We need a bare frame for a 7-inch FPV camera quadcopter. The customers are rental fleets and flying schools that film with these every day. Their pilots crash, so a broken arm has to be swapped at the field with hand tools, boards left in place, and nobody wants to carry a big box of different spares. We'd sell about 600 frames a year, mid-priced: cost matters, but not at the price of shaky footage.

The customer fits everything else. Motors push up to 20 N each and use the usual M3 patterns on 16 or 19 mm circles. Propellers are 7 inch (178 mm) and must never touch each other or the body, even after a knock. The finished craft weighs about 1.3 kg, of which 0.75 kg is the battery and an action camera, carried on top with 20 mm straps. Two flight boards on the standard 30.5 mm square M3 pattern need shielding from vibration; they stack up to 14 mm high above their mounts. The pilot's camera is the 19 mm micro size, about as deep as it is tall. It sits in the nose, has to tilt upwards, and must see 120 degrees across, set level, without a propeller in the picture.

Keep the bare frame under 180 g. With propellers and battery off it has to drop into our case, which gives it 370 x 260 mm and 45 mm of height.

The designer's answer:

Positions are in mm from the hub centre: x towards the tail, y to the side.

**What the brief loads and limits**

- Each arm takes 20 N upwards at its motor.
- In a full-throttle climb the payload presses on the frame with 4 × 20 × 0.75 / 1.3 = 46 N.
- Crashes set no figure, but they decide how the frame comes apart.
- The 120-degree view, the 178 mm propellers and the 370 mm case fix where the motors can go.

**1. Motors out of the picture**

A plain X with motors on a 186 mm square puts the front propellers beside the lens. From the nose they leave only about 27 degrees clear.

I spread the front motors to (-53.5, ±149.1) and sweep the rear ones back to (127.1, ±106.6). A level lens at the nose end of the top plate (x = -86.5) is 152.7 mm from each front motor. Each disc then starts 67 degrees off the axis, so about 134 degrees are clear. Front and rear motors on one side are 185.5 mm apart, which leaves 7.7 mm between propellers of 177.8 mm. The rear discs pass the tail by nearly 11 mm.

**2. Separate arms, not a one-piece base**

A base cut in one piece with its arms has fewer screws, but one broken arm scraps it all. Four bolted arms win for rental use. The left and right arms are the same piece turned over, so there are two kinds of spare arm.

**3. One hub plate, used twice**

The arms are clamped between two 2 mm plates. Two full-length plates would leave the nose as low as the tail, 20 mm. A 19 mm camera that is as deep as tall sweeps 19 × √2 = 27 mm when it tilts.

So the lower plate runs only forward and the upper one only aft, and they overlap at the arms. The nose is then 28 mm high and the tail 20 mm. Arm screws and board holes repeat under a half turn, so both plates are the same piece. That is why all four screw pairs lie at 60 degrees to the body, and each arm leaves that line by 18.5 degrees, towards the tail.

**4. Arms: 6 mm carbon**

- **Material.** Carbon-epoxy sheet, 55 GPa and 600 MPa, with the fibres along the arm. Aluminium of the same shape is about a quarter stiffer, but takes the four arms from about 88 g to 153 g and breaks the mass limit.
- **Stiffness.** With a mean shank of 13.5 × 6 mm, 20 N lifts the motor 20 × 129³ / (3 × 55,000 × 243) = 1.1 mm. At 5 mm thick it would lift 1.7 times as far.
- **Strength.** The weakest section is at the rear arm's outer screw, 9.5 mm wide net of the hole. It sees 20 × 129 / (9.5 × 6² / 6) = 45 MPa, roughly double that at the hole's edge.
- **Motor end.** Four slots cover 16 to 19 mm circles round a 6 mm shaft relief. The tip runs 18 mm past the axis, so end-on it meets a wall before any motor under 36 mm across.

**5. Keeping the propellers apart after a knock**

Two M3 screws, 11 mm apart, hold each arm. At 1 N m each pulls about 1 / (0.22 × 0.003) = 1,500 N, and at a friction of about 0.15 on both faces the pair holds 4 × 0.15 × 1,500 × 5.5 / 134 = 37 N sideways at the motor, more than its whole thrust.

In a crash the arm can slip, so the screws also serve as dowels in 3 H7 reamed holes. The thinnest M3 thread (2.874 mm) has 0.136 mm of play there, which lets a motor move 2 × 0.136 / 11 × 134 = 3.3 mm. With both arms knocked together, about 2 mm remains between propellers. In 3.2 mm clearance holes the screws would allow 7.9 mm each, and the propellers could meet.

As a second stop, each root runs on to the centre line and butts on its twin with 0.1 mm between them.

**6. Boards on soft mounts**

Four silicone grommets sit in 6 mm holes in the upper plate. They end 2.8 mm above the lower plate, enough for a 1.65 mm screw head. The lower plate's matching holes are empty and pass a 5.7 mm head, so board screws go in from below with the frame assembled. Above the grommets there is 16.8 mm: 14 for the boards and 2.8 for a strap crossing under the top plate.

**7. Top plate as the battery deck**

A 2 mm carbon plate on eight standoffs ties nose to tail. The strap slots lie at x = 10 and 60, so a battery centred between them sits at 35, close to the thrust centre at 37.

If the front strap's place took the whole 46 N, the bending moment between standoffs 75 mm apart would be about 800 N mm. Even at the windows beside the strap, where about 18.6 mm of width is left, that is at most 65 MPa. A round notch at the nose opens the view of a tilted camera.

**Making it**

- **Plates and arms:** routed from bought carbon sheet. At 600 frames a year this needs no tooling, and a broken part can be recut singly. Inside corners are 1.2 mm radius or more, for a 2 mm cutter.
- **Edges:** broken by 0.25 mm, because cut carbon chafes wires. Arms get this on both faces, since either may lie up. The middle plates get it on the upper face only, which keeps them to one set-up; the top plate gets it on both, for the straps' sake (see the end).
- **Battery pad:** cut from bought 3 mm self-adhesive nitrile rubber sheet, because glue doesn't hold on silicone.
- **Bought:** aluminium hexagon standoffs M3 × 28 and M3 × 20, four each; 16 M3 × 8 and 8 M3 × 14 button screws; 8 low-profile locknuts; 4 grommets. The 14 mm screw passes 10 mm of plates and arm and a 3 mm nut, and stands 1 mm through.
- **Wiring:** the owner's. Motor wires run along the arms.

**Assembly**

1. Press the grommets into the upper plate and drop in the eight arm screws.
2. Hold the heads in a nest and turn it over. The screws now stand as pins.
3. Lay on the arms and the lower plate, then tighten the nuts crosswise to 1 N m.
4. Screw the long standoffs to the nose floor and the short ones to the tail floor.
5. Fit the top plate with eight screws. Standoff screws take removable threadlocker.
6. Wipe the deck and stick on the battery pad.

**Changing an arm**

Take off the battery, free the motor and its wires from the arm, remove two screws and nuts, and draw the arm out along the line of its screws. It passes the grommet with 0.5 to 0.7 mm to spare. A straight 2 mm key reaches the front screws and the rear outer ones from above. The rear inner screws lie too close to a window edge, so they need a short L-key from the side.

**Check against the brief**

| Target | Verdict |
|---|---|
| 120° clear view | Met, about 134° with the lens at the nose end |
| Propellers never touch | Met for arm play: 7.7 mm nominal, about 2 mm at worst, and over 7 mm to the tail; bending in a crash to be tested |
| 20 N per motor | Met at the arm root, 45 MPa and about 90 at the hole's edge, against 600; local bending of the hub plates to be tested |
| 0.75 kg on top | Met by the top plate in a climb, at most 65 MPa, or some 130 at the window corners, of the sheet's 600; the nose and tail floors under it, and hard landings, to be tested |
| Motors, boards, camera, straps | Holes and room met; the camera has over 20 mm between the front standoffs but needs the owner's bracket, and the grommets' damping and the straps' wear are to be tested |
| Steady footage | To be tested; an arm with its motor should ring near 85 Hz |
| Under 180 g | 172 g by estimate with the battery pad; to be weighed |
| Case 370 × 260 × 45 mm | Met by the frame, 334 × 233 × 39 mm with the battery pad; motors may stand up to 33 mm above the arms |
| Arm swap, boards in place | Met, with the L-key for the rear |
| Mid price | Not costed; cutting, reaming and bought parts must be priced for 600 a year before release |

Weak spots I accept:

- The low-profile nut is less common, and its height needs checking with the supplier.
- The hollow that passes a standoff screw's head narrows the rear arm at its most loaded place.

**What the deck can do to straps and battery**

Two weak spots I don't accept, so the top plate and its pad are shaped against them:

- Strap slots with a square edge underneath could wear a strap through and drop the battery in flight. The top plate's lower edges are therefore broken like its upper ones, at the price of a second set-up. Strap wear is still to be tested.
- Screw heads stand 1.65 mm above the deck, and a hard landing could press them into a cell and start a fire. A 3 mm pad of firm nitrile rubber, 60 Shore A, holds the battery 3 − 1.65 = 1.35 mm above them. Its outline leaves free the heads, the straps and the key's way to the front arm screws. At least 1,500 mm² of it lies on carbon, so at about 3.6 MPa an even load must reach 1.35 / 3 × 3.6 × 1,500 = 2,430 N, over 300 times the payload's weight, before the battery meets a head. A blow on one corner needs less, and is to be tested with the hard landings. The pad's 12 g bring the frame to 160 + 12 = 172 g.

design.py (build123d, millimetres) builds the pieces and their assembly, and ends with product, the parts list, where each made piece names the folder of its shop programs. Its other words: bodies: what moves as one, the first standing still; joins: how the copies of a body hold; joints: a tree, each at 0 in the pose drawn; order: each copy with the way it comes from, and how far; carries: the load of its use; yearly: how many are made in a year; spec: the ratings, loads, sizes and flows of such a product; tools: tool points with their payload.

FILE: design.py
"""7-inch dead-cat FPV quadcopter frame, as sold: without motors or electronics.

Four arms are clamped between two like middle plates, one pointing to the nose (-x) and one
to the tail (+x). A top plate on eight standoffs closes the body into a box.
"""
import math

from build123d import *


# Stock: every plate and arm is routed from bought carbon sheet, with the fibres along its length.
# At full thrust an arm lifts 1 mm and bears 45 MPa at its outer screw; with its motor it rings near 85 Hz.
SHEET = "carbon fibre and epoxy sheet, T700 0/90 core, matt 3K plain-weave faces, 55 GPa and 600 MPa or more"
SHOP_GRADE = "phenolic laminate"
PLATE_T = 2
ARM_T = 6
EDGE_BREAK = 0.25  # keeps straps and wires from chafing, and leads the screws in

# Fasteners: ISO 7380 M3 button screws, low-profile M3 nylon-insert locknuts
THREAD, PITCH = 3, 0.5
SCREW_HOLE = 3.2
CLAMP_HOLE = 3  # reamed H7, 0.02 to 0.14 over the crests of an M3-6g thread: the arm screws are the arms' dowels
POST_SCREW_L, ARM_SCREW_L = 8, 14
HEAD_D, HEAD_H, HEAD_RIM, HEAD_TOP = 5.7, 1.65, 0.25, 2.6
KEY_AF, KEY_DEPTH = 2, 1.04
TIP_CHAMFER = 0.35
NUT_H = 3  # two pitches of the arm screw stand through, so that the nylon ring grips full thread
NUT_AF, NUT_HEX_H, NUT_CROWN_D, NUT_CROWN_R = 5.5, 2, 5.2, 0.6  # under the lower plate

# Standoffs: bought, aluminium hexagon, M3 female at both ends
POST_AF = 5
POST_TURN = 30  # the two beside the front arms turn a flat toward them
SHORT_POST = 20
LONG_POST = SHORT_POST + PLATE_T + ARM_T
POST_END_D = 4.8  # the corners are chamfered down to this
POST_MOUTH_D = 3.3  # countersink of the thread
POST_THREAD_L = 8
POST_CORE = THREAD - PITCH
INNER_POST, OUTER_POST = (37.5, 16), (82.5, 13)

# Grommets, on the standard 30.5 x 30.5 M3 flight controller pattern
STACK = 30.5
GROMMET_SEAT = 6  # empty in the lower plate, where it passes the head of an M3 stack screw
FLANGE_D, FLANGE_H = 8, 2
BOSS_D, BOSS_H = 6, 1.2

# Arm clamp: two screws to an arm
INNER_SCREW = (24, 13)
CLAMP_PITCH, CLAMP_ANGLE = 11, 60
SWEEP = 18.5  # front arms turn outward from the line of their screws, rear arms toward the tail

# Arms: x runs from midway between the two screws to the motor
REACH = 134
ROOT_W, NECK_W, PAD_W = 14.5, 12.5, 23
HEEL_X, HEEL_R = 1, 6
NECK_X, NECK_R = REACH - 20, 12
PAD_FROM, PAD_TO, PAD_R = REACH - 10.5, REACH + 9, 9
BUMPER_ANGLE, BUMPER_R = 45, 6
MOTOR_PCD = (16, 19)  # standard M3 motor patterns of 22xx to 28xx outrunners
MOTOR_CLOCK = 45
SHAFT_RELIEF = 6

# Arm roots, placed in the body's rear +y quarter. Each runs on past its screws and butts on its twin at the centre line.
# With the thinnest screws and every arm knocked to the end of its play, 7-inch propellers stay over 2 mm apart.
BUTT_FROM, BUTT_TO, BUTT_GAP, BUTT_R = 12, 22.5, 0.1, 1
THROAT, THROAT_R = (19.7, 13.5), 5  # passes the grommet
RELIEF_X, RELIEF_BLEND = 15, 15  # along the rear arm, where its edge turns in under the tail
RELIEF, RELIEF_R = (35.4, 19), 8  # the hollow that passes a standoff screw's head

# Body outline, shared by all three plates
END_R = 4  # round the outer standoffs
SIDE_TAPER, TIP_ANGLE, TIP_R = 4, 20, 12
SHOULDER_X, SHOULDER_R = 18, 60
WAIST_Y, WAIST_R = 19.8, 120
SPINE = 3  # half the width of the middle rib
RAIL = 6  # from the plate's side to its windows
WINDOW_R = 1.8
SLOT_W = 2.5  # for 20 mm battery straps

# Top plate
NOTCH_R = OUTER_POST[1] - END_R
FORE_STRAP, AFT_STRAP = 10, 60
STRAP_SLOTS, STRAP_SLOT_L = [(FORE_STRAP, 16.2), (AFT_STRAP, 13.6)], 23
FORE_STEP, AFT_STEP = 11.6, 9.2  # the windows narrow to these beside the strap slots
BRIDGE_W = 10  # across the plate, between each pair of strap slots

# Battery pad, stuck on the top plate: its +y edge from nose to tail, corner by corner, before rounding
BATTERY_PAD_T = 3  # holds the battery above the screw heads, even in a hard landing
BATTERY_PAD_EDGE = [
    (-45, 9), (-19, 9), (-19, 19), (-4, 19), (-4, 9), (23.5, 9), (23.5, 19), (32.5, 19), (32.5, 9),
    (73.5, 9), (73.5, 16), (78, 16), (78, 9), (87, 9),
]

# Middle plate
LOBE_R, LOBE_BLEND, VEE_R = 5.7, 8, 5
HUB_HOLE = 10
HUB_SLOT_Y, HUB_SLOT_L = 10.5, 21
DIAMOND_X, DIAMOND_L, DIAMOND_W = 78.5, 9.5, 23
SHARP_R = 1.2


def polar(origin, length, angle):
    """The point at a length and an angle from another."""
    return (origin[0] + length * math.cos(math.radians(angle)), origin[1] + length * math.sin(math.radians(angle)))


def on_arm(point, clamp, angle):
    """A point of the body, measured along and across the arm that leaves this clamp at this angle."""
    bearing = math.degrees(math.atan2(point[1] - clamp[1], point[0] - clamp[0]))
    return polar((0, 0), math.dist(point, clamp), bearing - angle)


def pairs(*points):
    """Each point with its mirror image across the body's centre line."""
    return [(x, side * y) for x, y in points for side in (1, -1)]


def fore(point):
    """The same place in the front half of the body."""
    return (-point[0], point[1])


# Places that follow from the sizes
OUTER_SCREW = polar(INNER_SCREW, CLAMP_PITCH, CLAMP_ANGLE)
CLAMP = polar(INNER_SCREW, CLAMP_PITCH / 2, CLAMP_ANGLE)
CLAMP_SCREWS = pairs(fore(OUTER_SCREW), fore(INNER_SCREW), INNER_SCREW, OUTER_SCREW)
NOSE_POSTS, TAIL_POSTS = pairs(fore(OUTER_POST), fore(INNER_POST)), pairs(INNER_POST, OUTER_POST)
STACK_HOLES = pairs((-STACK / 2, STACK / 2), (STACK / 2, STACK / 2))
ARM_HOLES = [polar((0, 0), way * CLAMP_PITCH / 2, SWEEP) for way in (-1, 1)]
FRONT_ANGLE, REAR_ANGLE = 180 - CLAMP_ANGLE - SWEEP, CLAMP_ANGLE - SWEEP
MOTOR_AXES = pairs(polar(fore(CLAMP), REACH, FRONT_ANGLE), polar(CLAMP, REACH, REAR_ANGLE))
SIDE_START = polar(OUTER_POST, END_R, 90 - SIDE_TAPER)
TIP_START = polar(OUTER_POST, END_R, TIP_ANGLE)
TIP = (TIP_START[0] + TIP_START[1] * math.tan(math.radians(TIP_ANGLE)), 0)

LOWER_Z = ARM_SCREW_L - ARM_T - 2 * PLATE_T
ARM_Z = LOWER_Z + PLATE_T
UPPER_Z = ARM_Z + ARM_T
TAIL_Z = UPPER_Z + PLATE_T
TOP_Z = TAIL_Z + SHORT_POST
DECK_Z = TOP_Z + PLATE_T


def side(x, inset=0):
    """The point at x on the body's tapering side, or inset from it."""
    return (x, SIDE_START[1] + (SIDE_START[0] - abs(x)) * math.tan(math.radians(SIDE_TAPER)) - inset)


def shank_edge(x, way):
    """The point at x on an arm's tapering edge; way 1 or -1 chooses the side."""
    return (x, way * (ROOT_W + (NECK_W - ROOT_W) * (x - HEEL_X) / (NECK_X - HEEL_X)) / 2)


# An arm's root from the hub side outward, corner by corner, each with its radius
ROOT = [(THROAT, THROAT_R), ((BUTT_FROM, BUTT_GAP / 2), BUTT_R), ((BUTT_TO, BUTT_GAP / 2), BUTT_R)]

# Windows on the +y side, corner by corner, before rounding
LONG_WINDOW = [(45.7, SPINE), (68, SPINE), side(71.7, RAIL), side(41.3, RAIL)]
TRIANGLE = [(25.5, SPINE), (39.5, SPINE), (32.8, 15.7)]
TOP_WINDOWS = [
    [fore(corner) for corner in reversed(LONG_WINDOW)],
    [(-39.3, SPINE), (-22.4, SPINE), side(-17.3, RAIL), side(-34.4, RAIL)],
    [(-15.6, SPINE), (FORE_STRAP - BRIDGE_W / 2, SPINE), (FORE_STRAP - BRIDGE_W / 2, FORE_STEP), (-2.4, FORE_STEP), (-4.5, 14.3), (-10.8, 14.5)],
    [(FORE_STRAP + BRIDGE_W / 2, SPINE), (29, SPINE), side(33.7, RAIL), side(24.3, RAIL), (22.2, FORE_STEP), (FORE_STRAP + BRIDGE_W / 2, FORE_STEP)],
    [(36.2, SPINE), (AFT_STRAP - BRIDGE_W / 2, SPINE), (AFT_STRAP - BRIDGE_W / 2, AFT_STEP), (47.5, AFT_STEP), side(45.7, RAIL), side(40.5, RAIL)],
    [(AFT_STRAP + BRIDGE_W / 2, SPINE), (84.5, SPINE), side(79, RAIL), side(73.8, RAIL), (72, AFT_STEP), (AFT_STRAP + BRIDGE_W / 2, AFT_STEP)],
]


def corners_at(sketch, *points):
    """The sketch's corners that lie nearest to these points."""
    return [sketch.vertices().sort_by_distance((x, y, 0))[0] for x, y in points]


def window_pair(corners, sharp=()):
    """A window with rounded corners, and its mirror image. The sharp corners take a smaller radius."""
    with BuildSketch() as windows:
        Polygon(*corners, align=None)
        for corner in corners:
            fillet(corners_at(windows, corner), SHARP_R if corner in sharp else WINDOW_R)
        mirror(about=Plane.XZ)
    return windows.sketch


def make_top_plate():
    shoulders = [side(SHOULDER_X), side(-SHOULDER_X)]
    with BuildPart() as plate:
        with BuildSketch() as outline:
            with BuildLine():
                Line(TIP, TIP_START)
                RadiusArc(TIP_START, SIDE_START, -END_R)
                Polyline(SIDE_START, shoulders[0], (0, WAIST_Y), shoulders[1], fore(SIDE_START))
                RadiusArc(fore(SIDE_START), (-OUTER_POST[0], NOTCH_R), -END_R)
                RadiusArc((-OUTER_POST[0], NOTCH_R), (NOTCH_R - OUTER_POST[0], 0), NOTCH_R)
                mirror(about=Plane.XZ)
            make_face()
            fillet(corners_at(outline, TIP), TIP_R)
            fillet(corners_at(outline, *pairs(*shoulders)), SHOULDER_R)
            fillet(corners_at(outline, *pairs((0, WAIST_Y))), WAIST_R)
        extrude(amount=PLATE_T)
        for corners in TOP_WINDOWS:
            extrude(window_pair(corners), amount=PLATE_T, dir=(0, 0, 1), mode=Mode.SUBTRACT)
        with BuildSketch():
            with Locations(*pairs(*STRAP_SLOTS)):
                SlotOverall(STRAP_SLOT_L, SLOT_W)
        extrude(amount=PLATE_T, mode=Mode.SUBTRACT)
        with Locations(*NOSE_POSTS, *TAIL_POSTS):
            Hole(SCREW_HOLE / 2)
        chamfer(plate.faces().filter_by(Plane.XY).edges(), EDGE_BREAK)  # both faces: the straps cross underneath
    return plate.part


def make_battery_pad():
    """Its wings steady the battery's sides. Beside them lie the screw heads, the straps and the key's way to the front arm screws."""
    with BuildPart() as pad:
        with BuildSketch() as outline:
            Polygon(*[(x, -y) for x, y in BATTERY_PAD_EDGE], *reversed(BATTERY_PAD_EDGE), align=None)
            fillet(outline.vertices(), SHARP_R)
        extrude(amount=BATTERY_PAD_T)
    return pad.part


def make_middle_plate():
    """Drawn as the upper plate, with its long end to the tail; turned half round it is the lower one."""
    vee_start = polar(fore(OUTER_SCREW), LOBE_R, 270 - CLAMP_ANGLE)
    vee = (vee_start[0] + vee_start[1] / math.tan(math.radians(CLAMP_ANGLE)), 0)
    lobe_roots = [(x, OUTER_SCREW[1]) for x in (LOBE_R - OUTER_SCREW[0], OUTER_SCREW[0] - LOBE_R)] + [side(OUTER_SCREW[0] + LOBE_R)]
    with BuildPart() as plate:
        with BuildSketch() as outline:
            with BuildLine():
                Line(TIP, TIP_START)
                RadiusArc(TIP_START, SIDE_START, -END_R)
                Polyline(SIDE_START, side(OUTER_SCREW[0]), OUTER_SCREW, (0, WAIST_Y), fore(OUTER_SCREW), vee_start, vee)
                mirror(about=Plane.XZ)
            make_face()
            with Locations(*pairs(OUTER_SCREW, fore(OUTER_SCREW))):
                Circle(LOBE_R)
            fillet(corners_at(outline, *pairs(*lobe_roots)), LOBE_BLEND)
            fillet(corners_at(outline, *pairs((0, WAIST_Y))), WAIST_R)
            fillet(corners_at(outline, TIP), TIP_R)
            fillet(corners_at(outline, vee), VEE_R)
        extrude(amount=PLATE_T)
        extrude(window_pair(LONG_WINDOW), amount=PLATE_T, dir=(0, 0, 1), mode=Mode.SUBTRACT)
        extrude(window_pair(TRIANGLE, sharp=TRIANGLE[:2]), amount=PLATE_T, dir=(0, 0, 1), mode=Mode.SUBTRACT)
        with BuildSketch() as openings:
            with Locations((DIAMOND_X, 0)):
                Polygon((DIAMOND_L / 2, 0), (0, DIAMOND_W / 2), (-DIAMOND_L / 2, 0), (0, -DIAMOND_W / 2), align=None)
            fillet(openings.vertices(), WINDOW_R)
            with Locations(*pairs((0, HUB_SLOT_Y))):
                SlotOverall(HUB_SLOT_L, SLOT_W)
            Circle(HUB_HOLE / 2)
        extrude(amount=PLATE_T, mode=Mode.SUBTRACT)
        with Locations(*CLAMP_SCREWS):
            Hole(CLAMP_HOLE / 2)
        with Locations(*TAIL_POSTS):
            Hole(SCREW_HOLE / 2)
        with Locations(*STACK_HOLES):
            Hole(GROMMET_SEAT / 2)
        chamfer(plate.faces().sort_by(Axis.Z)[-1].edges(), EDGE_BREAK)
    return plate.part


def arm(root):
    """An arm of the +y side; turned over, it serves the other. root: its corners and their radii, from the +y edge round to the -y edge."""
    flank = [((NECK_X, NECK_W / 2), NECK_R), ((PAD_FROM, PAD_W / 2), PAD_R), ((PAD_TO, PAD_W / 2), PAD_R)]
    bumper = (PAD_TO + PAD_W / 2 / math.tan(math.radians(BUMPER_ANGLE)), 0)
    corners = [*root, *[((x, -y), radius) for (x, y), radius in flank], (bumper, BUMPER_R), *reversed(flank)]
    with BuildPart() as part:
        with BuildSketch() as outline:
            Polygon(*[corner for corner, _ in corners], align=None)
            for corner, radius in corners:
                fillet(corners_at(outline, corner), radius)
        extrude(amount=ARM_T)
        with BuildSketch():
            with Locations((REACH, 0)):
                Circle(SHAFT_RELIEF / 2)
                with PolarLocations(sum(MOTOR_PCD) / 4, 4, MOTOR_CLOCK):
                    SlotCenterToCenter((MOTOR_PCD[1] - MOTOR_PCD[0]) / 2, SCREW_HOLE)
        extrude(amount=ARM_T, mode=Mode.SUBTRACT)
        with Locations(*ARM_HOLES):
            Hole(CLAMP_HOLE / 2)
        chamfer(part.faces().filter_by(Plane.XY).edges(), EDGE_BREAK)
    return part.part


def make_front_arm():
    root = [(on_arm(fore(corner), fore(CLAMP), FRONT_ANGLE), radius) for corner, radius in reversed(ROOT)]
    return arm([(shank_edge(HEEL_X, 1), HEEL_R), *root, (shank_edge(HEEL_X, -1), HEEL_R)])


def make_rear_arm():
    root = [(on_arm(corner, CLAMP, REAR_ANGLE), radius) for corner, radius in [*ROOT, (RELIEF, RELIEF_R)]]
    return arm([(shank_edge(HEEL_X, 1), HEEL_R), *root, (shank_edge(RELIEF_X, -1), RELIEF_BLEND)])


def standoff(length):
    """Hexagon bar, tapped M3 at both ends."""
    with BuildPart() as post:
        with BuildSketch():
            RegularPolygon(POST_AF / 2, 6, major_radius=False)
        extrude(amount=length)
        with BuildPart(mode=Mode.INTERSECT):
            Cylinder(POST_AF, length, align=(Align.CENTER, Align.CENTER, Align.MIN))
            chamfer(edges().filter_by(GeomType.CIRCLE), POST_AF - POST_END_D / 2)
        Hole(POST_CORE / 2)
        with Locations(Plane.XY.offset(length), -Plane.XY):
            CounterSinkHole(THREAD / 2, POST_MOUTH_D / 2, POST_THREAD_L, 90)
    return post.part


def make_long_standoff():
    return standoff(LONG_POST)


def make_short_standoff():
    return standoff(SHORT_POST)


def make_grommet():
    """Its groove lies on z = 0 to the plate's thickness; both ends are alike."""
    half = [(GROMMET_SEAT / 2, 0), (FLANGE_D / 2, 0), (FLANGE_D / 2, -FLANGE_H), (BOSS_D / 2, -FLANGE_H), (BOSS_D / 2, -FLANGE_H - BOSS_H), (THREAD / 2, -FLANGE_H - BOSS_H)]
    with BuildPart() as grommet:
        with BuildSketch(Plane.XZ):
            Polygon(*half, *[(r, PLATE_T - z) for r, z in reversed(half)], align=None)
        revolve(axis=Axis.Z)
    return grommet.part


def button_screw(length):
    with BuildPart() as screw:
        with BuildSketch(Plane.XZ):
            with BuildLine():
                Polyline((HEAD_TOP / 2, HEAD_H), (0, HEAD_H), (0, -length), (THREAD / 2 - TIP_CHAMFER, -length), (THREAD / 2, TIP_CHAMFER - length), (THREAD / 2, 0), (HEAD_D / 2, 0), (HEAD_D / 2, HEAD_RIM))
                RadiusArc((HEAD_D / 2, HEAD_RIM), (HEAD_TOP / 2, HEAD_H), -HEAD_D / 2)
            make_face()
        revolve(axis=Axis.Z)
        with BuildSketch(Plane.XY.offset(HEAD_H)):
            RegularPolygon(KEY_AF / 2, 6, major_radius=False)
        extrude(amount=-KEY_DEPTH, mode=Mode.SUBTRACT)
    return screw.part


def make_standoff_screw():
    return button_screw(POST_SCREW_L)


def make_arm_screw():
    return button_screw(ARM_SCREW_L)


def make_locknut():
    with BuildPart() as nut:
        with BuildSketch():
            RegularPolygon(NUT_AF / 2, 6, major_radius=False)
        extrude(amount=NUT_HEX_H)
        Cylinder(NUT_CROWN_D / 2, NUT_H, align=(Align.CENTER, Align.CENTER, Align.MIN))
        fillet(nut.edges().sort_by(Axis.Z)[-1], NUT_CROWN_R)
        Hole(THREAD / 2)
    return nut.part


def arm_place(x, y, angle, turned_over):
    """An arm with the middle of its screws at x, y."""
    return Pos(x, y, UPPER_Z if turned_over else ARM_Z) * Rot(0, 0, angle) * Rot(180 * turned_over, 0, 0)


if __name__ == "__main__":
    middle_plate, top_plate, battery_pad = make_middle_plate(), make_top_plate(), make_battery_pad()
    front_arm, rear_arm = make_front_arm(), make_rear_arm()
    long_standoff, short_standoff = make_long_standoff(), make_short_standoff()
    standoff_screw, arm_screw, locknut, grommet = make_standoff_screw(), make_arm_screw(), make_locknut(), make_grommet()
    DOWN = Rot(180, 0, 0)
    assembly = Compound(children=[
        Location((0, 0, LOWER_Z), (0, 0, 180)) * middle_plate,  # Middle plate-1
        Location((0, 0, UPPER_Z)) * middle_plate,  # Middle plate-2
        Location((0, 0, TOP_Z)) * top_plate,  # Top plate-1
        Location((0, 0, DECK_Z)) * battery_pad,  # Battery pad-1
        arm_place(-CLAMP[0], CLAMP[1], FRONT_ANGLE, False) * front_arm,  # Front arm-1
        arm_place(-CLAMP[0], -CLAMP[1], -FRONT_ANGLE, True) * front_arm,  # Front arm-2
        arm_place(CLAMP[0], CLAMP[1], REAR_ANGLE, False) * rear_arm,  # Rear arm-1
        arm_place(CLAMP[0], -CLAMP[1], -REAR_ANGLE, True) * rear_arm,  # Rear arm-2
        *[Pos(x, y, ARM_Z) * long_standoff for x, y in pairs(fore(OUTER_POST))],  # Long standoff
        *[Location((x, y, ARM_Z), (0, 0, POST_TURN)) * long_standoff for x, y in pairs(fore(INNER_POST))],  # Long standoff
        *[Pos(x, y, TAIL_Z) * short_standoff for x, y in TAIL_POSTS],  # Short standoff
        *[Pos(x, y, UPPER_Z) * grommet for x, y in STACK_HOLES],  # Grommet
        *[Pos(x, y, TAIL_Z) * arm_screw for x, y in CLAMP_SCREWS],  # Arm screw
        *[Pos(x, y, LOWER_Z) * DOWN * locknut for x, y in CLAMP_SCREWS],  # Locknut
        *[Pos(x, y, LOWER_Z) * DOWN * standoff_screw for x, y in NOSE_POSTS],  # Standoff screw
        *[Pos(x, y, UPPER_Z) * DOWN * standoff_screw for x, y in TAIL_POSTS],  # Standoff screw
        *[Pos(x, y, DECK_Z) * standoff_screw for x, y in NOSE_POSTS + TAIL_POSTS],  # Standoff screw
    ])


def copies(piece, last, first=1):
    return [f"{piece}-{n}" for n in range(first, last + 1)]


def routed(folder, thickness):
    return {"folder": folder, "stock": f"{thickness} mm {SHEET}", "material": SHOP_GRADE, "finish": CARBON}


def tapped(start, end):
    return {"male": False, "d": THREAD, "pitch": PITCH, "from": [0, 0, start], "to": [0, 0, end]}


def bought_standoff(length, grams):
    return {
        "bought": f"hexagon standoff M{THREAD} x {length}, female-female, {POST_AF} across flats, aluminium, black anodised",
        "material": "aluminium 6061-T6", "finish": "black anodised", "grams": grams,
        "threads": [tapped(0, POST_THREAD_L), tapped(length, length - POST_THREAD_L)],
    }


CARBON = "#303032 plastic"  # bare satin carbon weave
UP, UNDER = [0, 0, 1], [0, 0, -1]
ARMS = copies("Front arm", 2) + copies("Rear arm", 2)
PAYLOAD_KG, FLYING_KG = 0.75, 1.3  # estimates: six-cell battery with action camera, and the finished craft
THRUST = 20  # an estimate: newtons at full throttle from one 2807 motor with a 7-inch propeller

product = {
    "name": "7-inch FPV quadcopter frame",
    "yearly": 600,
    "pieces": {
        "Top plate": routed("top_plate", PLATE_T),
        "Middle plate": routed("middle_plate", PLATE_T),
        "Front arm": routed("front_arm", ARM_T),
        "Rear arm": routed("rear_arm", ARM_T),
        "Battery pad": {"folder": "battery_pad", "stock": f"{BATTERY_PAD_T} mm self-adhesive nitrile rubber sheet, 60 Shore A", "material": "nitrile rubber NBR", "finish": "#202022 rubber"},
        "Long standoff": bought_standoff(LONG_POST, 1.2),
        "Short standoff": bought_standoff(SHORT_POST, 0.8),
        "Standoff screw": {"bought": f"ISO7380 M{THREAD}x{POST_SCREW_L}", "finish": "blackened steel"},  # set with removable threadlocker
        "Arm screw": {"bought": f"ISO7380 M{THREAD}x{ARM_SCREW_L}", "finish": "blackened steel"},
        "Locknut": {
            "bought": f"low-profile nylon-insert lock nut M{THREAD}, {NUT_AF} across flats, {NUT_H} high, steel class 05",
            "material": "bolt steel 23MnB4", "finish": "blackened steel", "grams": 0.3,
            "threads": [tapped(0, NUT_HEX_H)],
        },
        "Grommet": {"bought": f"silicone isolation grommet M{THREAD}, {GROMMET_SEAT} mm hole, {PLATE_T} mm panel, 50 Shore A", "material": "silicone", "finish": "#d8262a rubber", "grams": 0.3},
    },
    "bodies": {"frame": []},
    "joins": [
        *[[name, "Middle plate-2", "snap"] for name in copies("Grommet", 4)],  # no barb: a soft flange is squeezed through the hole and spreads behind it
        ["Battery pad-1", "Top plate-1", "glue"],
    ],
    "joints": [],  # the frame is rigid; the rotors at MOTOR_AXES, their drives, boards and cables are the owner's
    "order": [
        {"put": ["Middle plate-2"]},
        {"put": copies("Grommet", 4), "from": UP, "travel": 15},
        {"put": copies("Arm screw", 8), "from": UP, "travel": 25},
        # A nest closes on the screw heads, a hexagon bit in each, and is turned over; it has a rest under each motor pad.
        # The screws now stand as pins, and locate the arms and the lower plate as these are laid on.
        {"put": ["Front arm-1", "Rear arm-1"], "from": UNDER, "travel": 20},
        {"put": ["Front arm-2", "Rear arm-2"], "from": UNDER, "travel": 20},
        {"put": ["Middle plate-1"], "from": UNDER, "travel": 20},
        {"put": copies("Locknut", 8), "from": UNDER, "travel": 10},  # tighten crosswise to 1 N m, then lift the hub out of the nest
        {"put": copies("Long standoff", 4), "from": UP, "travel": 20},
        {"put": copies("Standoff screw", 4), "from": UNDER, "travel": 15},
        {"put": copies("Short standoff", 4), "from": UP, "travel": 20},
        {"put": copies("Standoff screw", 8, 5), "from": UNDER, "travel": 25},
        {"put": ["Top plate-1"], "from": UP, "travel": 20},
        {"put": copies("Standoff screw", 16, 9), "from": UP, "travel": 15},
        {"put": ["Battery pad-1"], "from": UP, "travel": 15},
    ],
    "carries": [{"on": ["Top plate-1"], "newtons": round(len(ARMS) * THRUST * PAYLOAD_KG / FLYING_KG)}],  # the payload in a full-throttle climb
    "tools": [{"on": "Top plate-1", "at": [FORE_STRAP, 0, DECK_Z], "payload_kg": PAYLOAD_KG}],
    "spec": {
        "grams": 172,
        "size": [None, None, DECK_Z + BATTERY_PAD_T],
        "mates": [["Middle plate-2", f"holes {STACK}"], *[[name, f"PCD {MOTOR_PCD[1]}"] for name in ARMS]],
        "loads": [{"on": name, "newtons": THRUST, "way": UP, "at": [*at, UPPER_Z]} for name, at in zip(ARMS, MOTOR_AXES)],
    },
}
